**Hand-over after the visit to the clinic group, left-leg programme**

The clinics fit people who have lost a leg above the knee. They want a complete computer-controlled prosthetic leg, from trial socket to shoe, that senses each step and adjusts the knee to it. Wearers fall with their present legs, mostly on stairs and when sitting down. We expect 1,500 a year.

What they need:

- Wearer up to 150 kg, about 3 million steps.
- Sitting down and on stairs, the knee resists bending with 1 N m per kg of wearer, from straight to 80°. It changes from free swing to full support within 0.2 s.
- If power or control fails, the knee stiffens; it must not give way.
- The knee bends at least 110°.
- A full 24 h per charge, recharged overnight (8 h). Some wearers have weak hands and must connect the charger by feel.
- Complete leg with shoe: 3.45 kg.
- No more than 90 mm across the knee, to go under trousers.
- Rain and splashes: IP22.
- At the trial fitting the prosthetist must see the skin under load.
- The fitter can tilt the socket and the foot at least 6° either way and turn the toes out 15°.

What it must fit:

- The clinics' modular parts: four-sided pyramids 16 mm across the top with 14° flanks on a dome of 25 mm radius, held by four M8 set screws at 15 N m; 34 mm shin tube; M36 x 1.5 socket thread.
- A laced shoe, size 44. The first wearer's knee centre is 495 mm above the floor; others differ.

Cost aim: EUR 4,000 a leg ex works at this volume. They said plainly that price decides how many patients get one.

The designer's answer:

**What the knee has to hold**

I measure from the knee axis: x forward, y sideways, z up. A 150 kg wearer is 1,470 N. The worst bending comes at toe-off, with that load on the ball of the foot, 125 mm ahead of the shin's line: 1,470 N x 0.125 m = 184 N m. It tries to over-straighten the knee, so a stop must take it. Sitting down asks for the opposite, 150 N m against bending.

A motor at the knee could supply 150 N m, but raising the wearer through one radian would take 150 J. A 3.6 V, 2.6 Ah cell holds 34 kJ, or about 225 such lifts without losses and without one walking step. The brief asks for resistance, so I use a brake: a hydraulic damper, with motors that only turn its valves.

The damper stands below the knee. Its rod acts on a lug 25 mm from the axis, and its lower pivot lies 147 mm below and 3 mm behind it. On the straight knee the rod's line passes 24.3 mm from the axis, so toe-off pulls the rod with 184 / 0.0243 = 7.6 kN. A 24 mm piston at the relief valve's 205 bar gives 9.3 kN, or 225 N m on the straight knee.

This layout has a price. As the knee bends, the lever shrinks to 16 mm at 60° and to nothing at 94°. Dead centre at 110° would need the lower pivot 39 mm in front of the axis, where the frame's front is at 27.5 mm. Turning the lug up by 20° would also delay the fade, but its top would rise to 23.5 mm, into the adapter, whose lower rim is at 22.2 mm. But a wearer who sits down on fading support can fall, so before release the lug must go up by those 20° and the head's pyramid rise until the adapter clears it. That gives 150 N m at 80° with nothing to spare, so no relief valve may open below 205 bar. Toe-off also pulls the rod 15% harder and its stroke grows, so head, damper, stops, axle and frame must be recalculated. The model doesn't have these changes yet: it still shows the lower lug and pyramid, and those parts as they were before. As drawn, past 94°, where the wearer is seated, the spring under the piston keeps the knee bent; with the lug raised it does so only past 114°, and short of that it pushes the seated wearer's foot forward, which must be tried.

**Two valves and somewhere for the oil to go**

Bending and straightening need separate settings within one step, so each has its own 7 mm rotary spool, with check valves for the return flow. A 10 mm planetary gear motor turns each spool through a small sliding coupling that forgives misalignment. The return side stays under 2 bar, so the oil lifts a spool with about 8 N. On a PTFE washer that costs some 1.4 N mm of the motor's 20; the O-ring's drag comes on top and must be measured. A quarter turn at 900°/s takes 0.1 s.

The 10 mm rod displaces 78.5 mm² x 28.7 mm = 2.3 ml. A spring-loaded piston in a 20 mm bore under the main one takes it, moving 7.2 mm.

The servo board keeps a 0.5 F reserve at 5 V. Turning both valves to safe damping takes about 2 x 0.75 W x 0.1 s = 0.15 J, of some 6 J stored. It does this alone if its feed or its orders stop.

The cylinder is milled from 7075 and hard to get round: the valve bores are honed and each spool is paired with its bore at 0.01 mm of play. I accept that cost, because leakage there lets the knee sink.

**Finding room for the cell**

An 18650 cell is 18.4 mm thick. Beside the damper's barrel there is about 15 mm to the frame's wall, and beside its valve block about 10. So the cell goes into the knee axle, a hardened tube of 22 mm outside and 18.8 mm inside. At toe-off the axle carries 7.6 + 1.5 = 9.1 kN. Half of that, 13 mm from the middle of its boss, bends it with 59 N m, which is 120 MPa. Caps close both ends, and the knee is 80 mm across them.

The head turns on two sealed needle bearings. It is one piece with its pyramid, in tempered 42CrMo4.

**Frame: the cost aim decides**

The frame carries everything from axle to tube. Laid-up carbon would weigh some 40% less for the same volume, but every frame would be laid by hand. At 1,500 a year and EUR 4,000 a leg I choose a gravity die casting in A356 round a sand core. Its walls are 3 mm in front and behind and up to 5 mm at the sides, with flared bosses at axle and pivots and a rib inside each cheek. Bores and seats are machined afterwards. I estimate 70 MPa at the axle at toe-off and 115 MPa when the relief valve opens. The T6 temper, with 185 MPa yield, is therefore a condition and not an option.

For the same reason adapters and receivers are steel, not titanium. Both choices cost weight.

**Socket, tube and foot**

The socket is clear PETG, 4 mm thick, drape formed over the wearer's limb model. A laminated socket would be stronger but opaque. A forged three-pronged anchor holds it, bedded in resin and secured by seven wide-head M6 screws, so the bond is not the only hold.

The shin tube is 7075, 34 x 30 mm. Toe-off gives 184 N m / 1,520 mm³ = 121 MPa. It is cut to the wearer's length, sits 41 mm deep in the frame's slit neck and is clamped there. At its lower end a steel receiver has a thin waist with strain gauges, which tell the controller the load and the ankle moment.

The foot has bought carbon springs for forefoot and heel, bolted under a milled ankle block, inside a foam shell that fills the shoe. At an estimated 65 N/mm the forefoot gives 1,470 / 65 = 23 mm.

Covers are moulded PC-ABS. The charging coil sits behind a plate on the calf with a magnet that pulls the charger into place.

**Cables, assembly and service**

The main board sits in the upper front of the frame. The damper rocks about 15° over the knee's full bend, so its cable crosses in a slack loop between two clips. The tube's cable has a plug in the neck and spare turns, so that the fitter can draw the tube out.

The damper is built, filled without air and closed on the bench. The head is pinned to its rod, and both are lowered into the frame. Then come the two pivot screws, the axle from the side with its set screws, the cell, the caps and the top cover. Tube, foot, adapter and socket follow. A side cap unsnaps to reach the cell.

**Check against the brief**

- 150 kg: to be tested. The stresses above stay below yield, but those at toe-off take only the standing weight, which walking exceeds, and they leave out the plastic socket: both must be worked out before release. 3 million steps: to be tested. The cast frame is what I trust least in fatigue; its 70 MPa must first be set against the fatigue strength of the casting, pores included.
- 1 N m per kg to 80°: missed. It gives 150 N m at 60°, but only 110 at 70° and 66 at 80°, until the lug is raised; 80° then hangs on the relief valve's opening pressure, to be measured.
- Support within 0.2 s: to be tested; the valve's quarter turn uses 0.1 s.
- Stiffens on failure: missed. For a lost feed or lost orders the reserve is ample, which is to be tested. But if the servo board itself or a motor fails, its valve stays where it is, perhaps open. Each spool needs a return spring or the like that shuts it unpowered, which isn't in the model yet.
- Bend of 110°: met, 124°.
- 24 h: to be tested. The cell allows 9.4 Wh / 24 h = 0.39 W on average.
- Overnight charge: to be tested; at the coil's 0.4 A the cell's 2.6 Ah take 6.5 h, and the slower end of the charge comes on top. Connecting by feel: to be tried with wearers.
- 3.45 kg: missed. I estimate 3.9 kg, from the aluminium frame and steel adapters, and a taller head adds to it. Saving 0.45 kg and that head's share would take over 1 kg of steel parts in titanium, 44% lighter but dearer: would the clinics pay for that?
- 90 mm across the knee: met, 80 mm.
- IP22: to be tested. The main board has a cover, a rubber plug shuts off the tube, and frame and receiver each have a drain.
- Skin visible: missed at the socket's lower end, behind the dark bedding, and behind the valve; met elsewhere. A clear resin would hardly help, as steel prongs of the same outline lie under it: can the prosthetists work with what anchor and valve hide?
- Tilt of 6°: met, 7° at socket and foot. Toe-out of 15°: met, 20° with the clamp slack.
- Clinic parts: met, pyramids 16 mm across with 14° flanks on domes of 25 mm radius, four M8 set screws each, 34 mm tube and M36 x 1.5 thread. At 15 N m the screws give an estimated 600 MPa at the socket receiver's holes, which yield at 950. The shoe is a size 44.
- Knee 495 mm above the floor: met, 494 mm; other wearers get another tube length.
- EUR 4,000: not costed. The cast frame, steel adapters, moulded covers and bought foot springs serve it.

design.py (build123d, millimetres) builds the pieces and their assembly, and ends with product, the parts list, where each made piece names the folder of its shop programs. Its other words: bodies: what moves as one, the first standing still; joins: how the copies of a body hold; joints: a tree, each at 0 in the pose drawn; holds_by: the pair that keeps a setting, or hand, or load; lifted: off the floor for this move; stops: copies that meet at the end of a range; loops: pins that close a linkage; springs: their two ends; cables: drawn only; order: each copy with the way it comes from, and how far; show: about six seconds of the product at work; stands: false if it is held, hung or bolted down; comes_out: pulls right out; yearly: how many are made in a year; spec: the ratings, loads, sizes and flows of such a product; drives: what moves each axis; tools: tool points with their payload; harnesses: wires and cables with their ends, holds and runs, cut to length. Part 1 of 4:

FILE: design.py
"""Above-knee prosthesis, left: test socket, adapters, microprocessor knee with a two-valve damper, sensor tube, foot and shoe."""
import math
from bisect import bisect
from functools import cache
from itertools import accumulate

from build123d import *


KNEE_HEIGHT, LEAN, BENT = 496, 36, 36
KNEE_RANGE, HEAD_TILT, ALIGN_RANGE, ALIGN_TWIST = 124, 5, 7, 5
LUG_ARM, LUG_RISE = 25, 10  # the rod's pin from the knee axis; degrees above the head's rear
PIVOT_X, PIVOT_Z = -3, -147  # the damper's lower pivot
ANKLE_Z, SOLE_Z = -345, -492

# Modular pyramid and receiver (four-screw prosthetic standard); heights from the dome's apex
DOME_R, DOME_D, DOME_BASE = 25, 35.5, -8.5
PYRAMID_W, PYRAMID_H, PYRAMID_FOOT, FLANK, FLANK_ROOT = 16, 10.5, -1, 14, 3.2
PYRAMID_TOP_D, PYRAMID_NECK_D, PYRAMID_NECK_R = 19.6, 15, 2.8
# The foot's pyramid stands on the rim of its dome, located by a spigot and a pin, and an M10 bolt draws it down
PYRAMID_SPIGOT, PYRAMID_END, PYRAMID_RECESS = 16, -20, (24, 2.5)  # PYRAMID_RECESS: diameter and depth, in the ankle block
PYRAMID_BOLT, PYRAMID_BOLT_L, PYRAMID_BOLT_HEAD, PYRAMID_BOLT_SEAT, PYRAMID_TAP, PYRAMID_DRILL = 10, 20, 16, -30, 12.3, (8.5, 14.6)
PYRAMID_PIN, PYRAMID_PIN_AT, PYRAMID_PIN_END = (3, 8), 14, -14.8
SEAT_D, RECEIVER_D, RECEIVER_LIP_D = 32, 39, 35
CAVITY_W, CAVITY_R, CAVITY_TOP, RECEIVER_BORE = 25.4, 7, 12, 25
SET_D, SET_PITCH, SET_L, SET_H = 8, 1.25, 14, 6
KNEE_APEX, ADAPTER_L = 28, 28
ADAPTER_D, BAND_D, BAND_Z, BAND_SEAM = 41, 51, (8, 19), (6, 2, 0.3)  # BAND_SEAM: place, diameter of its round, depth
HOLLOW_D, HOLLOW_Z, HOLLOW_R, ADAPTER_BORE = 45, (11, 15.5), 1.5, (22, 20)  # they lighten the adapter; ADAPTER_BORE: diameter, top
ANCHOR_THREAD, ANCHOR_PITCH = 36, 1.5  # M36 x 1.5 socket thread
COLLAR_D, COLLAR_Z, COLLAR_H, FORGE_DRAFT = 41.5, 64.5, 10.5, 5
COLLAR_LUG, COLLAR_SCREW_Y, SLIT = (22, 28.5), -23, 1.5
THREAD_RELIEF = (36.5, -0.5, 1.5)  # diameter, from, to
HUB_T, HUB_FILLET, STAR_HOLE, BEDDING_SLIT = 5.5, 3, 25, 3  # the bedding is slit with the collar, so that this can close
BEDDING_GAP = [(-21, 8), (-10, 8), (-10, 45), (-26, 45)]  # between the rear wedge and the middle pad, from the side
# The prongs from above, at their roots
STAR_PLAN = [(8, -19), (28, -16.5, 30), (61, -9, 6), (61, 9, 6), (23, 17.5, 8), (21, 45, 5), (-4, 45, 5), (-8, 17, 5), (-44, 11.5, 4), (-44, -11.5, 4), (-10, -17)]
# Each prong: its direction
PRONGS = [(0, [(25, 0, 6), (47, 8, 40), (70, 23)], [(8, HUB_T, 8), (17, 8, 8), (40, 11.3, 60), (54, 16.4, 25), (70, 25)]),
          (90, [(24.5, 0, 3), (54, 26)], [(17, HUB_T, 3), (36, 16, 20), (46.6, 25, 2), (54, 25)]),
          (180, [(25, 0, 6), (38, 5, 11), (40, 29, 10), (51, 45)], [(23, HUB_T, 6), (33.5, 9, 7), (35.7, 31.7, 10), (43.8, 43, 2), (52, 43)])]
# Flat wide-head screws draw the socket onto its bedding from inside. Each: the head's seat, its tilt from the collar's axis and the way it tilts, and its kind
ANCHOR_SCREW, ANCHOR_SCREW_HEAD, ANCHOR_FLAT, ANCHOR_HOLE, ANCHOR_SCREW_L = 6, (15, 2), 15.4, 6.4, {"Anchor screw": 10, "Side anchor screw": 12, "Long anchor screw": 20}
PRONG_SCREWS = [((48, 0, 19.5), 20, 180, "Anchor screw"), ((17, 34.5, 21.5), 33, -89, "Anchor screw"), *[((-35, side * 8, 40.4), 52, -side * 8, "Anchor screw") for side in (1, -1)],
                ((1.5, 32, 22.4), 36, -65, "Side anchor screw"), *[((-23.3, side * 8, 27.4), 46, -side * 2.5, "Long anchor screw") for side in (1, -1)]]
# The long screws meet the rear prong aslant, so each has a forged boss in the bedding: diameter, its face from the head's seat, and its offset toward the prong
ANCHOR_BOSS, ANCHOR_BOSS_R = (8.4, 12.3, 1), (0.8, 1)  # ANCHOR_BOSS_R: at its face and at its root

# Socket, along its own axis. Rows: z, back, front, half width, fullness behind and in front, widest line
SOCKET_AT, SOCKET_TILT, SOCKET_WALL = (16, 0, 83), 9, 4
SOCKET_ROWS = [(0, 5, 19, 7, 2, 2, 12), (1, -5, 29, 16, 2, 2, 12), (4, -16, 42, 28, 2, 2, 13), (13, -32, 58, 43, 2, 2, 13), (28, -44, 73, 55, 2, 2, 14),
               (54, -57, 86, 67, 2, 2, 14), (90, -67, 90, 73, 2, 2, 12), (150, -79, 93, 79, 2, 2, 7), (214, -90, 97, 83, 2.1, 2.1, 4),
               (280, -94, 101, 87, 2.2, 2.2, 3), (340, -98, 104, 90, 2.2, 2.2, 2), (402, -102, 107, 93, 2.2, 2.2, 2)]
# The brim, every 20 degrees from the front by the lateral side: its height, and how far it flares out
BRIM = [(334, 3), (337, 3), (369, 2), (387, 2), (394, 2), (390, 2), (370, 3), (346, 5), (344, 9), (345, 10), (344, 10), (334, 9), (309, 7), (290, 7), (287, 7), (295, 6), (307, 4), (326, 3)]
FLARE_L, SOCKET_RIBS, SOCKET_ROUNDS = 34, 54, 50  # the skin passes through a net of so many points
VALVE_AT, VALVE_TURN, VALVE_DIP = (64, -44, 57), -46, 15
VALVE_D, VALVE_STEP, VALVE_HOLE = 42, 38, 24
GASKET_D, GASKET_T, GASKET_GAP = 34, 1, 0.8

# Frame
FRAME_ROWS = [(-212, -20, 20, 20, 2, 2, 0), (-196, -20.6, 20.6, 21, 2, 2, 0), (-184, -23, 22, 23, 2.1, 2, -1), (-168, -30, 24.5, 27, 2.4, 2.1, -2),
              (-147, -39, 27.5, 31, 2.7, 2.3, -3), (-129, -44.5, 29, 31.8, 2.9, 2.4, -4), (-112, -47, 30.5, 32, 3, 2.4, -4), (-82, -47.5, 33.5, 32.5, 3.4, 2.6, -3),
              (-53, -48, 38, 33.5, 3.8, 2.9, -2), (-25, -48.5, 44, 34.8, 4, 3.2, 0), (-5, -49, 46.5, 35.5, 4, 3.3, 0), (9, -49.3, 46, 35.8, 4, 3.3, 0),
              (24, -49.6, 44, 36.1, 4, 3.3, 0)]
FRAME_WALL, MOUTH_X = 3, 41.9  # the wall in front and behind
SIDE_WALLS = [3, 3.4, 3.8, 4.4, 5, 4.4, 3.5, 3.3, 3.8, 3.8, 3.6, 3.5, 3.5]  # at each row; thickest round the pivots
CORE_ROWS = [(z, x0, x1, half + FRAME_WALL - wall, *rest) for (z, x0, x1, half, *rest), wall in zip(FRAME_ROWS, SIDE_WALLS)]
CHEEK_R, TOP_Z, TOP_SLOPE, RIM_R, RIM_DRAFT, TOP_DRAFT = 20, 21, 5, 1.5, 2, 0.7
CHEEK_EDGE = [(-14, 15), (-CHEEK_R, 0), (-16.5, -13), (-11.5, -24), (-9, -35), (-11, -45), (-16, -55), (-25, -69), (-35, -83), (-44, -96), (-52, -110)]
# A pad inside each cheek, which runs out as a rib along its rim, leads the axle's load down the frame
CHEEK_PAD = [(-22, 24), (13, 24), (28, 3, 10), (28, -23, 3), (5, -53, 20), (-19, -74, 3), (-26, -66), (-22, -42)]
CHEEK_PAD_Y, CHEEK_RUN_OUT = 25.5, 16
NECK_D, NECK_END, NECK_EDGE, NECK_SLIT_L, TUBE_TOP, LIP_D, LIP_H = 39, -233, 0.5, 26, -192, 30, 2.5
CAP_R, CAP_TAIL, CAP_TAIL_R, CAP_SEAT, CAP_H, COVER_WALL = 14.3, 20, 5.2, 35, 5, 1.4
TOP_COVER_ROWS = [(0, 8, 44.6, 35, 6, 2.6, 15), (2, 9.5, 42.8, 33.8, 6, 2.6, 16), (3.6, 13, 38.5, 30.5, 5, 2.6, 19), (4.6, 17, 31, 22.5, 4, 2.4, 22)]
TOP_COVER_ROOM = [(-0.5, 10.2, 42.8, 33.2, 6, 2.6, 16), (1.2, 11.6, 41.2, 32, 6, 2.6, 17), (2.4, 14, 37.5, 29.5, 5, 2.6, 19), (3.2, 17.2, 31, 22.2, 4, 2.4, 22)]
TOP_NOTCH_X = 20.5  # the notch's front edge clears the adapter, tilted fully forward on the straight knee
CAP_PANEL, CAP_RING, CAP_PIP, CAP_RELIEF = 20, 11, 2.4, 0.3
CAP_SKIRT, CAP_FILLET = 1.2, 0.9  # the skirt's wall, and the round between it and the ceiling
LEAD_HOLE, CAP_PEG, PRY_NOTCH = 6, 2.6, (4, 1.4)
CAP_BARB, CAP_LIP, CAP_GROOVE, CAP_FINGER = 0.3, 0.8, 1.5, (4, 0.9)  # CAP_FINGER: width, thickness at its neck
HOOK_Y, HOOK_LEG, HOOK_BARB, HOOK_Z = CHEEK_PAD_Y - 0.2, (5.4, 2.2), (3, 1), (0.6, 2.4)  # HOOK_Z: from the lead hole's centre
BOSS_D, BOSS_Y, COUNTERBORE_D, COUNTERBORE_Y = 33, 22.6, 23.2, 31.6  # round the axle
TRIM_D, TRIM_H, PIVOT_SEAT, PIVOT_D, PIVOT_TOP = 18, 2.2, 30.4, 12, 33
PIVOT_PAD, PIVOT_SHOULDER, PIVOT_TIP, PIVOT_TAP, PIVOT_DRILL = 21.6, 12.4, 6.8, 5.65, 4.5
PIVOT_THREAD, PIVOT_PITCH, PIVOT_RELIEF = 6, 0.75, 1.1
PIVOT_BUSH_D, PIVOT_BUSH_L, PIVOT_BUSH_WALL, PIVOT_FLANGE = 14, 12, 1, 20
PLATE_AT, PLATE_TILT, PLATE_L, PLATE_W, PLATE_R, PLATE_SKIRT = (-34.5, 0, -165), 23, 48, 33, 14, 6.8  # the charging plate
COIL_D, COIL_BORE, COIL_T, HOLD_MAGNET, COIL_HOLE, PLATE_PAD = 28, 17.5, 2, (15, 3), (18, 5.5), 6.8  # COIL_HOLE: place, diameter
DRAIN_D, SEAL_HOLE, TUBE_SEAL_T = 2.5, 1.9, 2
CLAMP_Z, CLAMP_H, CLAMP_D, CLAMP_NOSE, CLAMP_W, CLAMP_SCREW_X, NECK_SLIT = -229.5, 17.5, 44, -30.5, 20, -24.5, 2
CLAMP_EDGE, CLAMP_SEAT = 0.7, 6  # CLAMP_SEAT: a clamp screw's head, from the slit
GLUE_LINE = 0.12

# Knee head and axle
HEAD_R, HEAD_W, HEAD_EDGE, HEAD_BORE, LUG_R = 18, 38, 1, 24.5, 12
HEAD_TOP = KNEE_APEX + DOME_BASE
HUB_D, HUB_W, THRUST_WASHER, WASHER_SUNK = 32.9, 44, (30, 22.2, 1.5), 1
ANGLE_MAGNET, MAGNET_FLAT, MAGNET_TURN = (38, 33, 3), 15.9, 123  # the flat puts the poles square to the sensor at half flexion
FORK_W, FORK_X, FORK_TOP, FORK_R, PIN_D, PIN_BORE = 12.4, -13.8, 16, 2, 10, 6
LOCK_D, LOCK_L, LOCK_WAY, LOCK_TURN, PIN_LOCK_Y, PIN_GROOVE = 3, 4, 14, 30, 13, (9, 4)  # set screws lock axle and rod pin
LOCK_SPOT = (5, 11)  # spot faces under the top cover start the lock screws' holes square: diameter, height over the screw's tip
AXLE_D, AXLE_BORE, AXLE_L, AXLE_COLLAR, AXLE_GROOVE = 22, 18.8, 65, 23, (21.4, 3.4)  # takes an 18650 cell
NEEDLE_BEARING_BORE, NEEDLE_BEARING_OD, NEEDLE_BEARING_L = AXLE_D, 28, 14  # HK2214-RS, seal outward
NEEDLE_BEARING_NEEDLE, NEEDLE_BEARING_N, NEEDLE_BEARING_WALL = 2, 29, 1
NEEDLE_Y, NEEDLE_SEAT = HUB_W / 2 - WASHER_SUNK - NEEDLE_BEARING_L, NEEDLE_BEARING_OD - 0.03
CELL_D, CELL_L, CELL_PAD = 18.4, 67.6, (8, 5.5)
SHROUD_R, SHROUD_ARC, SHROUD_LINES = 23, (-134, 40), (11, 2, 0.3)  # SHROUD_LINES: place, width and depth of two grooves along the drum
STOP_Y, STOP_PAD, STOP_GIVE = 13.8, (6.5, 7, 3), 0.5  # STOP_PAD: height, width, thickness

# Damper, from its lower pivot along the rod
BODY_END, RIB_END, BLOCK_Z, DECK_Z, BODY_TOP = -35, -14, 0, 47, 93
BARREL_D, BORE_D, FLOOR_Z, ROD_D = 29, 24, 14, 10
STUB_D, STORE_D, STORE_TOP, STORE_THREAD, CAP_L = 25, 20, -4.5, 22, 5
BLOCK_W, BLOCK_BACK, BLOCK_FRONT, BLOCK_R, RIB_W, BODY_FILLET = 37.5, -24.5, 15, (7.5, 4.5), 9, 4.2
TRUNNION_W, TRUNNION_D, TRUNNION_Y, RETURN_BOSS, RIB_FILLET = 20, 18, 20.4, 13, 6.2
ROW_X, SPOOL_Y, SPOOL_D, SPOOL_PLAY, SPOOL_END = -17, 10, 7, 0.01, 23.7
PORT_D, PORT_Z, GALLERY_Z, PASSAGE_D, PLUG_D = 3.3, 30.5, 4, 5, 4
PLUG_BOSS, PLUG_Y, CORNER_TOP = 9, 22, 39  # a boss keeps the extension port's plug 4.5 from the valve's bore; the block's corner under it is not rounded
CORNER_BEVEL = (2, 4)  # that corner clears the frame's cored wall: along the block's side, and along its back
TRANSFER_X, RETURN_D, RETURN_THREAD, RETURN_TAP = -17.8, 9, 10, 8.5
FILL_D, FILL_DRILL, FILL_TAP, FILL_SEAT, FILL_BALL = 5, 4.2, 6.5, 8.2, 4
SCALLOP_D, SCALLOP_X, SCALLOP_H = (11, 12), (-10.4, -8.3), (2.5, 2)  # they join the rod side to the transfer passage, and the accumulator to the return
GUIDE_THREAD, GUIDE_THREAD_L, GUIDE_Z, GUIDE_TOP = 26, 8, 78, 97
SEAL_D, SEAL_H, SEAL_Z, BUSH_D, BUSH_Z, WIPER_D, WIPER_Z = 18, 5, 85, 12, 86, 14, 94
RETAINER_D, RETAINER_HOLE, RETAINER_T = 19, 11, 1.6
SPOOL_COLLAR, SPOOL_FLAT, SPOOL_STOP, TANG, SPANNER_R = (8.6, 1), 2.2, (1.5, 4.2), (1, 2), 10.5  # SPOOL_STOP: diameter, distance
SPOOL_NOSE, SPOOL_WASHER = (5, 0.3), (5, 2.2, 0.3)  # the oil's thrust goes through the nose into a PTFE washer
SLIDER, SLIDER_PLAY = (3, 4.4, 2.8), 0.04  # the Oldham coupling's middle piece: width, length, height
SPOOL_HOLES = [(2.5, PORT_Z - 0.8), (1, DECK_Z - 5.4)]  # the throttle, shut from 46 degrees on, and the seal's drain
NOTCH_Z, NOTCH_DEPTH, NOTCH_TURN, NOTCH_V = PORT_Z - 0.3, 0.6, -20, 60  # two notches trail the throttle: they meter stance, from 0.4 mm2 at 46 degrees to nothing at 82
PISTON_END, PISTON_RIM, BUMPER_D, BUMPER_T = -8.5, 1.5, 16.5, 2  # from the rod's shoulder
EYE_L, EYE_D, EYE_W, EYE_BLEND, EYE_COLLAR, ROD_SEAM = 22, 21, 12, 6, 9.9, 9
STUD_D, STUD_PITCH, STUD_RELIEF, PISTON_SPANNER_R = 8, 0.75, (6.8, 16.5), 6.5  # STUD_RELIEF: the waist's diameter and length
STUD_END, PISTON_HUB, SPRING_SEAT = -24.5, 18.7, (23, 2.5)  # the hub and a step in the floor guide the assist spring
SPANNER_HOLE = (2.5, 2.2)
STORE_PISTON_H, STORE_PISTON_TOP, STORE_CROWN, STORE_POCKET = 10, -7.5, 2, 15
# Seal grooves: lower flank, root diameter, width
PISTON_GROOVES, GUIDE_GROOVE = [(-7.2, BORE_D - 5.4, 2.65), (-3.5, BORE_D - 2, 2.5)], (GUIDE_Z + 1, BORE_D - 2.4, 3)
BACK_UP_T = 1  # a PTFE ring shuts the gap behind the guide's O-ring; the accumulator's sees under 2 bar, and has none
STORE_GROOVE, SPOOL_GROOVE = (-6.5, STORE_D - 2.4, 2), (DECK_Z - 4, SPOOL_D - 1.75, 1.3)
OIL_GROOVES = [(PORT_Z + 5, SPOOL_D - 0.8, 0.8), (SPOOL_HOLES[1][1] - 0.55, SPOOL_D - 0.8, 1.1)]  # one evens the pressure round the spool, one drains its seal
FEED_W, FEED_Z, FEED_TURN = 2, PORT_Z + 1.4, -76  # from 38 degrees on, two slots join the port and its pocket to the first groove
BALL_D, BALL_BORE, RELIEF_BORE, VALVE_X, CHECK_D, RELIEF_D = 6, 7, 8.2, 5.4, 3.5, 1.5
CHECK_SEAT, RELIEF_SEAT, SEAT_HEAD, SEAT_RELIEF, SEAT_L, RELIEF_CUP = (8, 8.8), (10, 11.8), 1.5, 1.3, 5.5, 3.5  # thread and head; lengths from the shoulder
CHECK_STEP, RELIEF_STEP = 15.5, 15  # from the seat's shoulder to the step under the spring
CHECK_SPRING, RELIEF_SPRING, STORE_SPRING, ASSIST_SPRING = (6, 0.5), (7, 1), (14.6, 1.4), (22.5, 1.6)  # outside diameter, wire
MOTOR_D, MOTOR_Z, MOTOR_L, MOTOR_PINS = 10, 50, 21, 6
CARRIER_BACK, CARRIER_TOP, CARRIER_T, CARRIER_SCREW, COVER_SCREW = -26, 58, 2.5, (-9.5, 14.8), (4.5, 43.5)
POST_D, COVER_TAP, CARRIER_TAP, PILOT = 5, 4.2, 5.7, (4, 1)  # PILOT: diameter and depth of the seats that locate the carrier
SERVO_ROWS = [(40, -27.8, 30, 23.8, 3.5, 3.5, 5), (62, -28.4, 30, 24.2, 3.5, 3.5, 5), (73, -27.6, 30, 24, 3.5, 3.5, 5), (82, -24.5, 30, 23, 3.3, 3.3, 5),
              (90, -19.5, 30, 21, 3, 3, 5), (96, -14, 30, 18.5, 2.8, 2.8, 5)]
SERVO_RIM = -2  # the cover's open side
SERVO_BOARD = [(-25.4, 9), (-22, 16), (-15, 20.2), (-6, 21.8), (9, 21.8), (19, 14.5), (23, 6)]  # half of its outline

# Boards
BOARD_T = 1.0
MAIN_AT, MAIN_SIZE, MAIN_HOLES, BOARD_TAP = (33.6, 0, -17), (26, 60), [(0, 9), (0, -14)], 4.5
# The main board's sockets: x, y, turn, and the mean width of the cover's notch
MAIN_SOCKETS = {"angle": (-9.3, -16, -90, 7.4), "vibration": (9.3, -12.4, 90, 6.6), "coil": (9.3, -18.8, 90, 6.6), "servo": (-6.5, -26.2, 0, 9.6), "tube": (6, -26.3, 0, 8.4),
                "battery": (9.3, 17, 90, 7.4)}
HOUSING_H, HOUSING_WALL, HOUSING_WELL, BEEPER_AT = 6, 1.2, 4.6, (-6.6, -4.8)
SHUT_OFF = 4  # the lean of faces on which a mould's halves shut
ANGLE_AT, ANGLE_SIZE, PAD_T = (5, 26, -25.8), (10, 15), 1
BUZZ_AT, BUZZ_D, BUZZ_T = (4, PAD_T - CHEEK_PAD_Y, -32), 10, 3
TUBE_BOARD, TUBE_BOARD_SLOT = (26, 30), 5
CLIP_AT, CLIP_TURN, CLIP_TILT, CLIP_RISE, CLIP_BORE = (20.7, 22.6, -90), 51, 6, 2.6, 3
LEAD_TAPE = (26, 1.4 - CHEEK_PAD_Y, -2)  # on the cheek's pad, it keeps the battery's leads off the turning shroud
SCREW_HOLE, MOTOR_PIN_HOLE = 2.4, 0.8
HALL_OFFSET = 1.5  # from a motor's axis, where its four-pole magnet has no field; here it has over 10 mT, and the sensor switches at 2.6
# The nets on each cable's plugs, from pin 1
PINOUTS = {"battery": "CELL GND NTC", "angle": "+3V3 ANGLE GND", "vibration": "VBAT BUZZ", "coil": "+5V GND", "tube": "+3V3 SDA SCL GND",
           "servo": "VMOT GND ORDER REPLY", "gauges": "+3V3 AXIAL_P AXIAL_N MOMENT_P MOMENT_N GND"}

# Sensor tube (34 mm tube system); the receiver's heights are from the dome's apex
TUBE_D, TUBE_BORE = 34, 30
ANKLE_TOP, GAP_RING_H = 15, 3
WAIST_D, WAIST_TOP, WAIST_R, SPIGOT_TOP, GAUGE_BORE, GAUGE_FLOOR, GAUGE_Z, GAUGE_DRAIN = 28.8, 31, 2, 70, 24, 15, 20, 3
SPIGOT_HOLLOW = (27, 34, 63, 1)  # lightens it where the tube shares the load: diameter, from, to, corner radius

# Foot
ANKLE_APEX = ANKLE_Z - SOLE_Z
ANKLE_W, SPRING_BACK, SPRING_TOP, HEEL_TOP, BOLT_SEAT, FOOT_BOLTS, FOOT_TAP = 40, -39, 96, 88, 82, (-30, -15), 18
HEEL_TIP, TOE_TIP, TIP_T = (-62, 22.6), (165, 28.5), 3
# Side views of the carbon springs, which thin as their bending moment falls. At 60 GPa the forefoot has 65 N/mm and the heel 115; 1470 N gives 470 MPa
FOREFOOT = [(SPRING_BACK, HEEL_TOP), (9, HEEL_TOP, 28), (56, 27.5, 48), (104, 18.4, 45), (*TOE_TIP, 1.2), (TOE_TIP[0], TOE_TIP[1] + TIP_T, 1.2), (106, 23.2, 42), (59.8, 32.2, 42),
            (13, SPRING_TOP, 36), (SPRING_BACK, SPRING_TOP)]
HEEL = [(SPRING_BACK, BOLT_SEAT), (8, BOLT_SEAT, 16), (8, 28.6, 16), (HEEL_TIP[0], HEEL_TIP[1] + TIP_T, 1.2), (*HEEL_TIP, 1.2), (14, HEEL_TIP[1], 22), (14, HEEL_TOP, 22),
        (SPRING_BACK, HEEL_TOP)]
TOE_SPLIT, HEEL_SPLIT, SPLIT_W, BOLT_HOLE = 115, FOOT_BOLTS[1], 6, 8.5  # the heel's split also lets the key through
HEEL_LIP = 9  # the shell snaps over the heel spring by so much
ANKLE_POCKET, ANKLE_POCKET_DEPTH, ANKLE_EDGE = [(-29, 131, 3.2), (-27, 119, 3.2), (-3, 119, 3.2), (13, 131, 3.2)], 9, 5
# Rows along the shoe: x, bottom, top, half width, fullness below and above, widest line
LAST_ROWS = [(-88, 22, 84, 6, 3, 2.5, 42), (-85, 16, 112, 17, 4, 2.8, 40), (-76, 14, 138, 29, 4, 3, 38), (-58, 13, 150, 37, 4, 3.2, 36), (-25, 13, 150, 39, 4, 3.2, 34),
             (5, 12, 130, 39, 4, 3, 32), (38, 11, 103, 40, 4, 2.7, 30), (72, 10, 82, 44, 4, 2.4, 28), (112, 9, 63, 49, 4, 2.4, 27), (145, 13, 58, 48, 4, 2.6, 31),
             (175, 22, 57, 39, 4, 2.6, 37), (196, 31, 53, 24, 3, 2.4, 42), (204, 39, 48, 8, 2.4, 2.2, 44)]
SOLE_ROWS = [(-91, 3, 26, 7, 5, 5, 14), (-88, 0, 28, 19, 7, 7, 14), (-78, 0, 28, 32, 8, 8, 14), (-58, 0, 27, 40, 8, 8, 13), (-20, -1, 26, 41, 8, 8, 13), (35, -1, 27, 42, 8, 8, 14),
             (75, -2, 25, 47, 8, 8, 12), (112, -1, 25, 52, 8, 8, 12), (145, 4, 30, 51, 8, 8, 17), (176, 14, 38, 42, 8, 8, 26), (199, 24, 44, 26, 7, 7, 35), (208, 30, 45, 8, 5, 5, 39)]
LEATHER = 3
SHOE_COLLAR = [(-96, 98), (-80, 95), (-66, 88), (-49, 77), (-27, 71), (-8, 74), (9, 85), (19, 102), (24, 128)]
SHOE_PADDING, QUARTER_SEAM = 9, [(-48, 60), (-15, 50), (25, 47), (55, 42), (72, 30)]
EYELETS, EYELET_Y, EYELET_D, LACE_W = range(38, 124, 17), 17, 3, 5
KNOT = (52, 0, 97)
LACE_BOW = [[(KNOT, (0, -1, 0.4)), ((62, -34, 84), (1, -0.4, -0.6)), ((78, -30, 80), (0, 1, 0.5)), (KNOT, (-1, 0.6, 0.3))],
            [(KNOT, (0.2, 1, 0.6)), ((70, 28, 97), (1, 0.2, -0.3)), ((84, 18, 88), (0, -1, 0)), (KNOT, (-1, -0.4, 0.2))],
            [(KNOT, (-0.5, -1, 0.6)), ((36, -21, 108), (-1, -0.7, 0.3)), ((14, -33, 110), (-1, -0.3, -0.2)), ((-25, -38, 88), (-1, 0, -0.6))],
            [(KNOT, (1, 0.2, 0.1)), ((84, 6, 90), (1, 0.2, -0.5)), ((116, 16, 70), (1, 0.4, -0.7))]]
SOCK_T, CUFF_TOP = 0.6, [(-78, 97), (-66, 107), (-52, 112), (-30, 108), (-6, 97)]
SHELL_TOP, SHELL_FLOOR = [(-95, 94), (-25, 95), (30, 105)], [(50, 22), (100, 17), (172, 29)]


def sin(degrees):
    return math.sin(math.radians(degrees))


def cos(degrees):
    return math.cos(math.radians(degrees))


def tan(degrees):
    return math.tan(math.radians(degrees))


def dome_z(d):
    """Height of the dome at diameter d, from its apex."""
    return math.sqrt(DOME_R ** 2 - d * d / 4) - DOME_R


def lug_at(bent):
    """The rod's pin in the shin, with the knee bent so far."""
    rise = LUG_RISE - HEAD_TILT - bent
    return -LUG_ARM * cos(rise), LUG_ARM * sin(rise)


def damper_length(bent):
    return math.dist(lug_at(bent), (PIVOT_X, PIVOT_Z))


def ball_rise(d, ball=BALL_D):
    """How far a valve ball's centre stands off a round edge of diameter d."""
    return math.sqrt(ball ** 2 - d * d) / 2


LUG_X, LUG_Z = lug_at(-HEAD_TILT)
STOP_AT = (Rot(0, -KNEE_RANGE - HEAD_TILT, 0) * Pos(LUG_X, 0, LUG_Z - 1)).position  # the lug's middle at full flexion
ROCK = math.degrees(math.atan2(lug_at(BENT)[0] - PIVOT_X, lug_at(BENT)[1] - PIVOT_Z))
SUNK = damper_length(0) - damper_length(BENT)
STROKE = damper_length(0) - math.hypot(PIVOT_X, PIVOT_Z) + LUG_ARM
ROD_L = round(damper_length(0) - EYE_L - GUIDE_Z + BUMPER_T, 1)
EYE_Z = damper_length(BENT)
PISTON_Z = EYE_Z - EYE_L - ROD_L
OIL_RATIO = (ROD_D / STORE_D) ** 2
STORE_Z = STORE_PISTON_TOP - SUNK * OIL_RATIO
STORE_SEAT = BODY_END + 2
STORE_FITTED = STORE_Z - STORE_CROWN - STORE_SEAT
ASSIST_FITTED = PISTON_Z + PISTON_END - FLOOR_Z
CHECK_BALL_Z = SEAT_L + ball_rise(CHECK_D)
CHECK_FITTED = CHECK_STEP - CHECK_BALL_Z - ball_rise(CHECK_SPRING[0] - 2 * CHECK_SPRING[1])
RELIEF_BALL_Z = SEAT_L - RELIEF_CUP + ball_rise(RELIEF_D)
RELIEF_FITTED = RELIEF_STEP - RELIEF_BALL_Z - ball_rise(RELIEF_SPRING[0] - 2 * RELIEF_SPRING[1])
FILL_BALL_Z = BODY_TOP - FILL_SEAT + ball_rise(PORT_D, FILL_BALL)
SPOOL_TOP = DECK_Z + 0.05 + SPOOL_COLLAR[1] + SPOOL_NOSE[1]
SLIDER_Z = SPOOL_TOP - SLIDER[2] - 0.15
SERVO_Z = MOTOR_Z + MOTOR_L
SET_R = PYRAMID_W / 2 - (PYRAMID_H - SET_H) * tan(FLANK)
SET_TIPS = [Rot(0, 0, a) * Pos(SET_R, 0, SET_H) * Rot(0, 90 + FLANK, 0) for a in range(0, 360, 90)]
RECEIVER_APEX = KNEE_APEX + ADAPTER_L
TUBE_L = TUBE_TOP - ANKLE_Z - ANKLE_TOP - GAP_RING_H
SIDES = (1, -1)
BAND_SEAMS = [(BAND_SEAM[0], side * math.sqrt(((BAND_D + BAND_SEAM[1]) / 2 - BAND_SEAM[2]) ** 2 - BAND_SEAM[0] ** 2)) for side in SIDES]
FLIP = Rot(180, 0, 0)
ON_BASE = (Align.CENTER, Align.CENTER, Align.MIN)
ALONG_X = Plane(origin=(0, 0, 0), x_dir=(0, 0, 1), z_dir=(1, 0, 0))
VALVE = Pos(VALVE_AT) * Rot(0, 0, VALVE_TURN) * Rot(0, 90 + VALVE_DIP, 0)
ANCHOR = (Pos(SOCKET_AT) * Rot(0, -SOCKET_TILT, 0)).inverse() * Pos(0, 0, COLLAR_Z + COLLAR_H)  # the star, seen from the socket
ANCHOR_SEATS = [Pos(at) * Rot(0, 0, turn) * Rot(0, tilt, 0) for at, tilt, turn, _ in PRONG_SCREWS]
PLATE = Pos(PLATE_AT) * Rot(0, -90 - PLATE_TILT, 0)
SKIRT_END = Pos(0, 0, -PLATE_SKIRT) * Rot(0, -5, 0)
CLIP = Pos(CLIP_AT) * Rot(0, 0, CLIP_TURN) * Rot(0, CLIP_TILT, 0)
BUZZ = Pos(BUZZ_AT)
DAMPER_CLIP = Pos(-6, BLOCK_W / 2, 34.3) * Rot(0, 0, -90)
TOP = Pos(0, 0, TOP_Z) * Rot(0, TOP_SLOPE, 0)
HOOK_AT = (TOP.inverse() * Pos(CAP_TAIL, 0, 0)).position
MAGNET = Rot(0, -MAGNET_TURN, 0) * Pos(0, HEAD_W / 2, 0) * Rot(-90, 0, 0)
PIN_LOCK = Pos(LUG_X - PIN_GROOVE[0] / 2, PIN_LOCK_Y, LUG_Z) * Rot(0, -90, 0)
AXLE_LOCKS = [Rot(0, LOCK_TURN, 0) * Pos(0, side * (COUNTERBORE_Y - AXLE_GROOVE[1] / 2), AXLE_GROOVE[0] / 2) for side in SIDES]  # where the boss is least stressed
DRAIN = Pos(0, -NECK_D / 2 - 3, TUBE_TOP + LIP_H + DRAIN_D / 2 + 0.1) * Rot(90, 0, 0)  # at the side, where walking does not bend the neck
MAIN = Pos(MAIN_AT) * Plane(origin=(0, 0, 0), x_dir=(0, -1, 0), z_dir=(-1, 0, 0)).location


def across(side, y, x=0, z=0):
    """A place at y on that side, its own z pointing outward."""
    return Pos(x, side * y, z) * Rot(-90 * side, 0, 0)


def profile(points, plane=Plane.XZ):
    """A closed outline; a third number rounds that corner."""
    with BuildSketch(plane) as sketch:
        Polygon(*[p[:2] for p in points], align=None)
        for x, y, *radius in points:
            if radius:
                fillet(sketch.vertices().sort_by_distance((x, y, 0))[0], radius[0])
    return sketch.sketch


def curved(curve, corners, plane=Plane.XZ):
    """A smooth curve, closed by straight lines through the corners."""
    with BuildSketch(plane) as sketch:
        with BuildLine():
            Spline(*curve)
            Polyline(curve[-1], *corners, curve[0])
        make_face()
    return sketch.sketch


def boss(d, z0, z1, mode=Mode.ADD):
    with Locations((0, 0, min(z0, z1))):
        Cylinder(d / 2, abs(z1 - z0), align=ON_BASE, mode=mode)


def bore(d, z0, z1, lead=0):
    """A hole from z0 to z1, with a lead-in chamfer at z0."""
    boss(d, z0, z1, Mode.SUBTRACT)
    if lead:
        with Locations(Pos(0, 0, z0) * Rot(180 * (z1 < z0), 0, 0)):
            Cone(d / 2 + lead, d / 2, lead, align=ON_BASE, mode=Mode.SUBTRACT)


def sleeve(outer, inner, length, lead=0):
    """A ring that stands on z = 0, with chamfered outer edges."""
    with BuildPart() as ring:
        boss(outer, 0, length)
        if lead:
            chamfer(ring.edges().filter_by(GeomType.CIRCLE), lead)
        if inner:
            bore(inner, 0, length)
    return ring.part


def groove(z, root, width):
    add(Pos(0, 0, z) * sleeve(root + 8, root, width), mode=Mode.SUBTRACT)


def hexagon(flats, z, depth):
    """A key socket, to subtract."""
    with BuildPart() as key:
        with BuildSketch(Plane.XY.offset(z)):
            RegularPolygon(flats / 2, 6, major_radius=False)
        extrude(amount=depth)
    return key.part


def section(z, x0, x1, half, n0, n1, mid):
    """The outline at z, from x0 to x1 and widest at mid. Fullness 2 is an ellipse, 6 nearly square."""
    edges = []
    for reach, power in ((x1 - mid, n1), (x0 - mid, n0)):
        fine = [Vector(mid + reach * (sin(t / 2) ** (2 / power) if 0 < t < 360 else 0), half * math.copysign(abs(cos(t / 2)) ** (2 / power), 180 - t), z) for t in range(361)]
        run = [0, *accumulate((b - a).length for a, b in zip(fine, fine[1:]))]
        points = [fine[0], *(between(run, fine, run[-1] * k / 14) for k in range(1, 14)), fine[-1]]
        ways = [Vector(math.copysign(run[-1] / 14, way * reach), 0, 0) for way in SIDES]
        edges.append(Edge.make_spline(points, ways, parameters=list(range(15)), scale=False))
    return Wire(edges)


def between(keys, values, key):
    k = min(max(bisect(keys, key), 1), len(keys) - 1)
    return values[k - 1] + (values[k] - values[k - 1]) * ((key - keys[k - 1]) / (keys[k] - keys[k - 1]))


def even(rows, count):
    """Rows at even steps, on curves that pass through the given ones without overshoot."""
    steps = [math.hypot(b[0] - a[0], max(abs(v - u) for u, v in zip(a[1:4], b[1:4]))) for a, b in zip(rows, rows[1:])]
    rates = [[(v - u) / h for u, v in zip(a, b)] for a, b, h in zip(rows, rows[1:], steps)]
    slopes = [rates[0], *([2 * p * q / (p + q) if p * q > 0 else 0 for p, q in zip(a, b)] for a, b in zip(rates, rates[1:])), rates[-1]]
    run, out = [0, *accumulate(steps)], []
    for i in range(count):
        s = i * run[-1] / (count - 1)
        k = min(bisect(run, s), len(steps)) - 1
        t, h = (s - run[k]) / steps[k], steps[k]
        out.append([(1 + 2 * t) * (1 - t) ** 2 * a + t * (1 - t) ** 2 * h * p + t * t * (3 - 2 * t) * b + t * t * (t - 1) * h * q
                    for a, b, p, q in zip(rows[k], rows[k + 1], slopes[k], slopes[k + 1])])
    return out


def body(rows, count=26, at=Plane.XY):
    """A smooth solid through the rows."""
    return Solid.make_loft([at * section(*row) for row in even(rows, count)])


def inside(rows, wall, closed=False):
    """The rows of the room behind an even wall; closed: the first end has a floor."""
    fine, lines = even(rows, 160), []
    for column, way in ((1, 1), (2, -1), (3, -1)):
        line = []
        for a, row, b in zip([fine[0], *fine], fine, [*fine[1:], fine[-1]]):
            slope = math.atan2(b[column] - a[column], b[0] - a[0])
            line.append((row[0] - way * wall * math.sin(slope), row[column] + way * wall * math.cos(slope)))
        lines.append(list(zip(*line)))
    levels = [max(z, rows[0][0] + wall) for z in lines[2][0]] if closed else [row[0] for row in fine]
    levels[-1] = rows[-1][0] + 0.5
    return [(z, *(between(*line, z) for line in lines), *row[4:]) for z, row in list(zip(levels, fine))[::3]]


def shrunk(rows, by):
    """The rows of a body that is closed at both ends, smaller all round."""
    z0, z1 = rows[0][0], rows[-1][0]
    return [(z + by * (z0 + z1 - 2 * z) / (z1 - z0), x0 + min(by, (mid - x0) / 2), x1 - min(by, (x1 - mid) / 2), half - min(by, half / 6), n0, n1, mid)
            for z, x0, x1, half, n0, n1, mid in rows]


# Socket and adapters

@cache
def socket_ribs():
    """Lines of points up the socket's outside, all round; each point with its ways out of the wall and on along it."""
    rows, brim = even(SOCKET_ROWS, 400), Edge.make_spline([Vector(row) for row in 3 * BRIM], parameters=list(range(-len(BRIM), 2 * len(BRIM)))).geom_adaptor()
    levels, ribs = [row[0] for row in rows], []
    for k in range(SOCKET_RIBS):
        (height, flare, _), turn = Vector(brim.Value(k * len(BRIM) / SOCKET_RIBS)), 360 * k / SOCKET_RIBS
        line, rib = [], []
        for z, x0, x1, half, power, _, mid in rows:
            full = (abs(cos(turn)) ** power + abs(sin(turn)) ** power) ** (-1 / power)
            line.append(Vector(mid + full * cos(turn) * (x1 - mid if cos(turn) > 0 else mid - x0), full * half * sin(turn), z))
        for step in range(SOCKET_ROUNDS + 1):
            share = step / SOCKET_ROUNDS - sin(360 * step / SOCKET_ROUNDS) / 8  # closer at the end and at the brim
            point = between(range(len(rows)), line, between(levels, range(len(rows)), height) * share)
            rib.append(point + Vector(cos(turn), sin(turn)) * flare * max(1 + (point.Z - height) / FLARE_L, 0) ** 2)
        ribs.append(rib)
    ways = []
    for before, rib, after in zip([ribs[-1], *ribs], ribs, [*ribs[1:], ribs[0]]):
        ways.append([])
        for a, point, b, under, over in zip(before, rib, after, [rib[0], *rib], [*rib[1:], rib[-1] * 3 - rib[-2] * 3 + rib[-3]]):
            out = (b - a).cross(over - under).normalized()
            ways[-1].append((point, out, out.cross(b - a).normalized()))
    return ways


def skin(rounds):
    """A smooth face through closed rounds of points."""
    return Shell.make_loft([Wire([Edge.make_spline(list(points), periodic=True, parameters=list(range(len(points) + 1)))]) for points in rounds]).faces()


def socket_rounds(depth):
    """The rounds of the layer so deep in the wall, from its flat end to the brim."""
    rounds = [[point - out * depth for point, out, _ in points] for points in zip(*socket_ribs())]
    return [[Vector(p.X, p.Y, depth) for p in rounds[0]], *rounds[1:]]


def brim_lip():
    """The brim's half-round edge, from the outside to the inside."""
    r = SOCKET_WALL / 2
    return skin([[point + out * r * (cos(angle) - 1) + on * r * sin(angle) for *_, (point, out, on) in socket_ribs()] for angle in range(0, 181, 30)])


def closed(faces, *ends):
    """The solid within these faces and the flat rounds at their ends."""
    return Solid(Shell([*faces, *[Face(Wire([Edge.make_spline(end, periodic=True, parameters=list(range(len(end) + 1)))])) for end in ends]])).fix()


@cache
def socket_shell():
    outer, inner = socket_rounds(0), socket_rounds(SOCKET_WALL)
    return closed([*skin(outer), *brim_lip(), *skin(inner)], outer[0], inner[0])


def at_screws(d, z0, z1):
    """A disc on each anchor screw's axis, measured from its seat."""
    return [ANCHOR * seat * Pos(0, 0, z0) * sleeve(d, 0, z1 - z0) for seat in ANCHOR_SEATS]


@cache
def socket_wall():
    """It is formed over a flat for each anchor screw's head, and its outside follows"""
    r = ANCHOR_FLAT / 2
    with BuildPart() as swell:
        revolve(profile([(0, -SOCKET_WALL), (r + 0.8, -SOCKET_WALL), (r + SOCKET_WALL, 1.6 - SOCKET_WALL), (0, 1.6 - SOCKET_WALL)]), Axis.Z)
    with BuildPart() as wall:
        add(socket_shell())
        add(at_screws(ANCHOR_FLAT, -SOCKET_WALL / 2, 0))
        add([ANCHOR * seat * swell.part for seat in ANCHOR_SEATS[-2:]])
        add([*at_screws(ANCHOR_FLAT, 0, SOCKET_WALL / 2), *at_screws(ANCHOR_FLAT - SOCKET_WALL, -2 * SOCKET_WALL, -SOCKET_WALL)], mode=Mode.SUBTRACT)
    return wall.part


def make_socket():
    with BuildPart() as flat:  # seats the valve
        add(body(inside(SOCKET_ROWS, SOCKET_WALL / 2, closed=True), 44))
        with Locations(VALVE * Pos(0, 0, -SOCKET_WALL)):
            Box(90, 90, 20, align=ON_BASE, mode=Mode.INTERSECT)
    with BuildPart() as socket:
        add(socket_wall())
        add(flat.part)
        with Locations(VALVE):
            Box(90, 90, 20, align=ON_BASE, mode=Mode.SUBTRACT)
            bore(VALVE_HOLE + 0.5, 1, -SOCKET_WALL - 1)
        with Locations(*[ANCHOR * seat for seat in ANCHOR_SEATS]):
            bore(ANCHOR_HOLE, 1, -2 * SOCKET_WALL)
    return socket.part


def make_valve_seat():
    r, face = VALVE_HOLE / 2, -SOCKET_WALL - GASKET_GAP
    with BuildPart() as seat:
        revolve(profile([(9, face - 1.5), (GASKET_D / 2 - 1, face - 1.5), (GASKET_D / 2, face), (r, face), (r, 7), (9, 7)]), Axis.Z)
    return seat.part


def make_valve_nut():
    with BuildPart() as nut:
        revolve(profile([(VALVE_HOLE / 2, 0), (VALVE_D / 2, 0), (VALVE_D / 2, 3, 1), (VALVE_STEP / 2, 3), (VALVE_STEP / 2, 6, 1.5), (15, 7), (VALVE_HOLE / 2, 7)]), Axis.Z)
    return nut.part


def make_valve_insert():
    with BuildPart() as insert:
        revolve(profile([(2, -4), (8.5, -4), (9, -3), (9, 7), (14.5, 7), (14.5, 13, 2.5), (9.5, 13.6), (9, 12.8), (8.5, 14), (6.5, 14), (6.5, 10), (2, 10)]), Axis.Z)
    return insert.part


def make_valve_button():
    with BuildPart() as button:
        revolve(profile([(0, 10), (6.5, 10), (6.5, 16, 1), (2, 16), (1.5, 15.2), (0, 15.2)]), Axis.Z)
    return button.part


def below(turn, line):
    """All that lies under a prong's line in the side view, from the collar's axis outward."""
    with BuildPart() as room:
        extrude(Rot(0, 0, turn) * profile([(-80, -30), (-80, line[0][1]), *line, (80, line[-1][1]), (80, -30)]), 80, both=True)
    return room.part


def anchor_boss(seat):
    """It stands in the rear prong's bend, and its face is square to the screw."""
    d, depth, back = ANCHOR_BOSS
    face = seat * Pos(0, 0, -depth)
    x, y, z = face.position
    spread = (z - HUB_T) * tan(FORGE_DRAFT)
    with BuildPart() as post:
        with Locations((x - back, y, z)):
            Cone(d / 2 + spread, d / 2 - spread, 2 * (z - HUB_T), rotation=(0, 0, 180))
        split(bisect_by=Plane(face), keep=Keep.BOTTOM)
        fillet(post.faces().sort_by(Axis.Z)[-1].edges(), ANCHOR_BOSS_R[0])
    return post.part


def lower_die_room(lines=PRONGS):
    """The dies part along the tops of the prongs and the lug; the two bosses stand on them."""
    with BuildPart() as room:
        add([below(turn, top) for turn, _, top in lines])
        add([anchor_boss(seat) for seat in ANCHOR_SEATS[-2:]])
        fillet(room.edges(Select.NEW), ANCHOR_BOSS_R[1])
        extrude(profile([(0.5 - COLLAR_D / 2, 1, 3), (-90, 1), (-90, 60), (6 - COLLAR_D / 2, 60)], Plane.YZ), COLLAR_LUG[0] / 2 + 4, both=True, mode=Mode.SUBTRACT)
    return room.part


def star_prism():
    with BuildPart() as prism:
        extrude(profile(STAR_PLAN, Plane.XY.offset(-HUB_FILLET - 0.5)), 50, taper=-FORGE_DRAFT)
    return prism.part


def anchor_forging(room):
    (width, reach), r = COLLAR_LUG, COLLAR_D / 2 - 0.05
    with BuildPart() as root:  # the fillet between collar and prongs
        revolve(profile([(0, -COLLAR_H), (r, -COLLAR_H), (r + COLLAR_H * tan(FORGE_DRAFT), -0.3, HUB_FILLET), (r + 4, 0.1), (r + 8, HUB_T), (0, HUB_T)]), Axis.Z)
    with BuildPart() as prongs:
        add(star_prism())
        add([below(turn, underside) - root.part for turn, underside, _ in PRONGS], mode=Mode.SUBTRACT)
        add(room, mode=Mode.INTERSECT)
    with BuildPart() as forging:
        with BuildSketch(Plane.XY.offset(-COLLAR_H)) as plan:
            Circle(COLLAR_D / 2)
            with Locations((0, -reach / 2)):
                RectangleRounded(width, reach, 1.5)
            fillet(plan.vertices().filter_by(lambda v: abs(math.hypot(v.X, v.Y) - COLLAR_D / 2) < 0.01 and v.Y < -1), 4.2)
        extrude(amount=COLLAR_H + HUB_T, taper=-FORGE_DRAFT)
        add(room, mode=Mode.INTERSECT)
        add(prongs.part)
    return forging.part


def clamp_screw_hole(width):
    """An M5 clamp screw's way across a slit lug, from +z."""
    bore(5, 0, -width)
    bore(5.5, 0, width / 2)


def make_anchor_star():
    """Prongs and collar are one piece. Should the bedding let go, toe-off gives 390 MPa at the front prong's root, and 460 N on each of the four rear screws."""
    relief, start, ceiling = THREAD_RELIEF
    with BuildPart() as star:
        add(anchor_forging(lower_die_room()))
        bore(ANCHOR_THREAD, -COLLAR_H, start)
        bore(relief, start, ceiling)
        bore(STAR_HOLE, 0, 2 * HUB_T)
        with Locations(Pos(0, COLLAR_SCREW_Y, -COLLAR_H / 2) * Rot(0, 90, 0)):
            Box(4 * COLLAR_H, STAR_HOLE, SLIT, mode=Mode.SUBTRACT)
            clamp_screw_hole(COLLAR_LUG[0])
            bore(9, CLAMP_SEAT, 20)
        for seat, (*_, kind) in zip(ANCHOR_SEATS, PRONG_SCREWS):
            with Locations(seat):
                bore(ANCHOR_SCREW, 0, -ANCHOR_SCREW_L[kind] - 5)
    return star.part

def make_bedding():
    """It fills the room between prongs and socket. A pad stands on one jaw of the slit only."""
    with BuildPart() as resin:
        add(star_prism())
        boss(COLLAR_D - 4, 0, 45, Mode.SUBTRACT)
        extrude(profile(BEDDING_GAP), COLLAR_D, both=True, mode=Mode.SUBTRACT)
        Box(COLLAR_LUG[0] / 2, COLLAR_D / 2, 25, align=(Align.MIN, Align.MAX, Align.MIN))
        boss(STAR_HOLE, 0, 45, Mode.SUBTRACT)
        add(Pos(0, 0, HUB_T) * sleeve(COLLAR_D - 2, STAR_HOLE + 2, 2.6))
        add(lower_die_room(), mode=Mode.SUBTRACT)
        add(Pos(0, 0, -2 * GLUE_LINE) * ANCHOR.inverse() * socket_shell(), mode=Mode.SUBTRACT)
        with Locations(*ANCHOR_SEATS):
            bore(ANCHOR_FLAT + SOCKET_WALL + 1, 0, -SOCKET_WALL - GLUE_LINE)
        add(resin.solids().sort_by(Axis.Z)[0], mode=Mode.REPLACE)
        Box(BEDDING_SLIT, COLLAR_D, 30, align=(Align.CENTER, Align.MAX, Align.MIN), mode=Mode.SUBTRACT)
        with Locations(*ANCHOR_SEATS):
            bore(ANCHOR_HOLE, 0, -max(ANCHOR_SCREW_L.values()))
    return resin.part


def pyramid_blank():
    """Dome and cone, as turned; the dome's apex is the origin."""
    neck, top, r = PYRAMID_NECK_D / 2, PYRAMID_TOP_D / 2, DOME_D / 2
    with BuildPart() as blank:
        with BuildSketch(Plane.XZ) as half:
            with BuildLine():
                Polyline((neck, dome_z(2 * neck)), (neck, 1), (top, PYRAMID_H - 0.6), (top - 0.6, PYRAMID_H), (0, PYRAMID_H), (0, DOME_BASE), (r, DOME_BASE), (r, dome_z(DOME_D)))
                RadiusArc((neck, dome_z(2 * neck)), (r, dome_z(DOME_D)), DOME_R)
            make_face()
            fillet(half.vertices().sort_by_distance((neck, dome_z(2 * neck), 0))[0], PYRAMID_NECK_R)
        revolve(axis=Axis.Z)
    return blank.part


def pyramid():
    """In one with its dome. Toe-off puts 5.9 kN on a flank, and 320 MPa in the flanks' rounded root."""
    foot = PYRAMID_W / 2 - (PYRAMID_H - PYRAMID_FOOT) * tan(FLANK)
    flank = profile([(foot, PYRAMID_FOOT, FLANK_ROOT), (14, PYRAMID_FOOT), (14, PYRAMID_H), (PYRAMID_W / 2, PYRAMID_H)])
    with BuildPart() as piece:
        add(pyramid_blank())
        for turn in range(0, 360, 90):
            extrude(Rot(0, 0, turn) * flank, 12, both=True, mode=Mode.SUBTRACT)
    return piece.part


def make_pyramid():
    """The foot's. Its bolt, of class 12.9, is drawn to 38 kN, which keeps the dome's rim down up to 245 N m."""
    r, (drill, depth), shoulder = PYRAMID_SPIGOT / 2 - 0.03, PYRAMID_DRILL, PYRAMID_RECESS[0] / 2
    with BuildPart() as piece:
        add(pyramid())
        revolve(profile([(0, PYRAMID_END), (r - 0.5, PYRAMID_END), (r, PYRAMID_END + 0.5), (r, DOME_BASE, PYRAMID_RECESS[1] - 0.1), (shoulder, DOME_BASE), (shoulder, DOME_BASE + 1), (0, DOME_BASE + 1)]), Axis.Z)
        bore(PYRAMID_BOLT, PYRAMID_END, PYRAMID_END + PYRAMID_TAP)
        bore(drill, PYRAMID_END, PYRAMID_END + depth)
        with Locations((PYRAMID_PIN_AT, 0)):
            bore(PYRAMID_PIN[0] + 0.1, DOME_BASE, PYRAMID_PIN_END + PYRAMID_PIN[1] + 0.5)
    return piece.part


def receiver_room():
    """Seat, opening and four M8 holes of a receiver, to subtract."""
    with BuildPart() as room:
        with Locations((0, 0, -DOME_R)):
            Sphere(DOME_R)
        with BuildSketch(Plane.XY.offset(CAVITY_TOP)):
            RectangleRounded(CAVITY_W, CAVITY_W, CAVITY_R)
        extrude(amount=-DOME_R)
        with Locations(*SET_TIPS):
            boss(SET_D, 2, 24)
    return room.part


def make_socket_receiver():
    """Its four screws, at 15 N m, give 600 MPa at their holes' lower edges; it yields at 950."""
    lip, shoulder, r = dome_z(SEAT_D), COLLAR_Z - RECEIVER_APEX, ANCHOR_THREAD / 2
    top = shoulder + COLLAR_H - 0.5
    with BuildPart() as receiver:
        revolve(profile([(0, lip), (RECEIVER_LIP_D / 2, lip), (RECEIVER_D / 2, -2), (RECEIVER_D / 2, shoulder - 0.5), (RECEIVER_D / 2 - 0.5, shoulder), (r - 1.1, shoulder),
                         (r - 1.1, shoulder + 2.5), (r, shoulder + 2.5), (r, top - 1), (r - 1, top), (0, top)]), Axis.Z)
        add(receiver_room(), mode=Mode.SUBTRACT)
        bore(RECEIVER_BORE, top, 0)
    return receiver.part


def make_double_adapter():
    lip, r, base = dome_z(SEAT_D), BAND_D / 2, ADAPTER_L + DOME_BASE
    with BuildPart() as adapter:
        revolve(profile([(0, lip), (RECEIVER_LIP_D / 2, lip), (ADAPTER_D / 2, 0, 6), (ADAPTER_D / 2, BAND_Z[0] - 2, 2), (r, BAND_Z[0] + 2), (r, BAND_Z[1] - 1), (r - 1.5, base), (0, base)]), Axis.Z)
        add(Pos(0, 0, ADAPTER_L) * pyramid())
        add(receiver_room(), mode=Mode.SUBTRACT)
        revolve(profile([(0, HOLLOW_Z[0]), *[(HOLLOW_D / 2, z, HOLLOW_R) for z in HOLLOW_Z], (0, HOLLOW_Z[1])]), Axis.Z, mode=Mode.SUBTRACT)
        bore(ADAPTER_BORE[0], 0, ADAPTER_BORE[1])
        with Locations(*BAND_SEAMS):
            bore(BAND_SEAM[1], BAND_Z[0], base)
    return adapter.part


# Frame and its covers

def teardrop(less=0):
    with BuildSketch() as drop:
        Circle(CAP_R - less)
        with Locations((CAP_TAIL / 2, 0)):
            SlotCenterToCenter(CAP_TAIL, 2 * (CAP_TAIL_R - less))
        fillet(drop.vertices().filter_by(lambda v: 5 < v.X < CAP_R), 9 + less)
    return drop.sketch


def plate_outline(more=0):
    with BuildSketch() as plate:
        RectangleRounded(PLATE_L + 2 * more, PLATE_W + 2 * more, PLATE_R + more)
    return plate.sketch


@cache
def frame_skin(stock=0):
    """The frame's outside, with its rounded rim and the seats of caps and trim rings."""
    with BuildPart() as skin:
        add(body(FRAME_ROWS))
        add(frame_opening(), mode=Mode.SUBTRACT)
        fillet([e for e in skin.faces().filter_by(GeomType.EXTRUSION).edges() if e.geom_type != GeomType.LINE and abs(e.center().Y) > 1], RIM_R)
        boss(NECK_D + 2 * stock, NECK_END - stock, FRAME_ROWS[0][0])
        if not stock:
            chamfer(skin.edges().sort_by(Axis.Z)[0], NECK_EDGE)  # also leads the clamp on
        for side in SIDES:
            extrude(across(side, CAP_SEAT + stock) * teardrop(), -4)
            with Locations(across(side, PIVOT_SEAT, PIVOT_X, PIVOT_Z)):
                boss(TRIM_D, -3, stock)
                if not stock:
                    bore(TRIM_D + 0.4, 0, 4)
            if not stock:
                extrude(across(side, CAP_SEAT) * teardrop(-0.3), 3, mode=Mode.SUBTRACT)
    return skin.part


def flared_boss(d, face, foot, spread, rise):
    """A cast boss along z, from its face to its foot, whence it spreads into the wall."""
    with BuildPart() as flare:
        revolve(profile([(0, face), (d / 2 - 0.1, face), (d / 2, foot, 0.8), (d / 2 + spread, foot + rise), (0, foot + rise)]), Axis.Z)
    return flare.part


def stop_rib():
    """A cradle for the head's lug, met once the rubber below it has given way"""
    back, half = LUG_R + STOP_PAD[2], STOP_PAD[0] / 2 + 0.1
    with BuildPart() as rib:
        with BuildSketch(Plane.XZ.offset(-STOP_Y)):
            with Locations((STOP_AT.X, STOP_AT.Z)):
                add(profile([(back, -half), (back + 3.5, -half, 1.5), (back + 3.5, 6, 2), (35, 10), (35, 15), (10.4, 12, 1), (4, half), (back, half)], Plane.XY))
                Circle(LUG_R + STOP_GIVE, mode=Mode.SUBTRACT)
        extrude(amount=-20)
    return rib.part


def cheek_pad():
    """Its lower edge slopes into the wall."""
    foot = [(x, z - CHEEK_RUN_OUT * (z < -CHEEK_R), *radius) for x, z, *radius in CHEEK_PAD]
    with BuildPart() as pad:
        loft([profile(CHEEK_PAD, Plane.XZ.offset(-CHEEK_PAD_Y)), profile(foot, Plane.XZ.offset(-CAP_SEAT))], ruled=True)
    return pad.part


@cache
def frame_hollow():
    return body(inside(CORE_ROWS, FRAME_WALL))


@cache
def frame_room(stock=0):
    """The inside, down to the tube's stop, less the bosses, ribs and pads"""
    ribs, (width, length) = (stop_rib(), cheek_pad()), ANGLE_SIZE
    with BuildPart() as room:
        add(frame_hollow())
        split(bisect_by=Plane.XY.offset(TUBE_TOP + LIP_H))
        add([*ribs, *(rib.mirror(Plane.XZ) for rib in ribs)], mode=Mode.SUBTRACT)
        for side in SIDES:
            add(across(side, 0) * flared_boss(BOSS_D, BOSS_Y - stock, BOSS_Y + 1, 3, 4), mode=Mode.SUBTRACT)
            add(across(side, 0, PIVOT_X, PIVOT_Z) * flared_boss(PIVOT_FLANGE + 1, PIVOT_PAD - stock, PIVOT_PAD + 0.8, 10, 6), mode=Mode.SUBTRACT)
        with BuildSketch(Plane(MAIN)):
            with Locations(*MAIN_HOLES):
                SlotOverall(12, 5)
        extrude(amount=-12, taper=-2, mode=Mode.SUBTRACT)
        with Locations(PLATE * Pos(0, 0, -PLATE_PAD)):
            Cone(HOLD_MAGNET[0] / 2 + 3, HOLD_MAGNET[0] / 2 + 12, 3, align=ON_BASE, mode=Mode.SUBTRACT)
        with Locations(Pos(ANGLE_AT) * across(1, 0.05)):  # the angle board's pocket
            Box(width + 0.4, length + 0.4, BOARD_T, align=(Align.CENTER, Align.CENTER, Align.MAX))
    return room.part


def frame_opening():
    """Its rim has draft from the parting."""
    crest, front = ((x, TOP_Z - x * tan(TOP_SLOPE)) for x in (2, 60))
    outline = curved([crest, *CHEEK_EDGE], [(-60, -110), (-60, 40), (60, 40), front])
    lean = Vector(cos(TOP_SLOPE), 0, -sin(TOP_SLOPE)) * tan(RIM_DRAFT)
    with BuildPart() as opening:
        for side in SIDES:
            extrude(Pos(-lean * CAP_SEAT) * outline, 45, dir=lean + (0, side, -tan(TOP_DRAFT)))
    return opening.part


def neck_slit():
    return Solid.make_box(14, NECK_SLIT, NECK_SLIT_L + 5, Plane((-NECK_D / 2 - 7, -NECK_SLIT / 2, NECK_END - 5)))


def frame_shell(stock=0):
    """The frame before its holes; with stock, as it is cast."""
    with BuildPart() as shell:
        add(frame_skin(stock))
        add(frame_room(stock), mode=Mode.SUBTRACT)
        bore(TUBE_D + 0.04 - 2 * stock, NECK_END - stock, TUBE_TOP - stock, lead=0 if stock else 0.6)
        bore(LIP_D - 2 * stock, NECK_END, TUBE_TOP + LIP_H)
    return shell.part
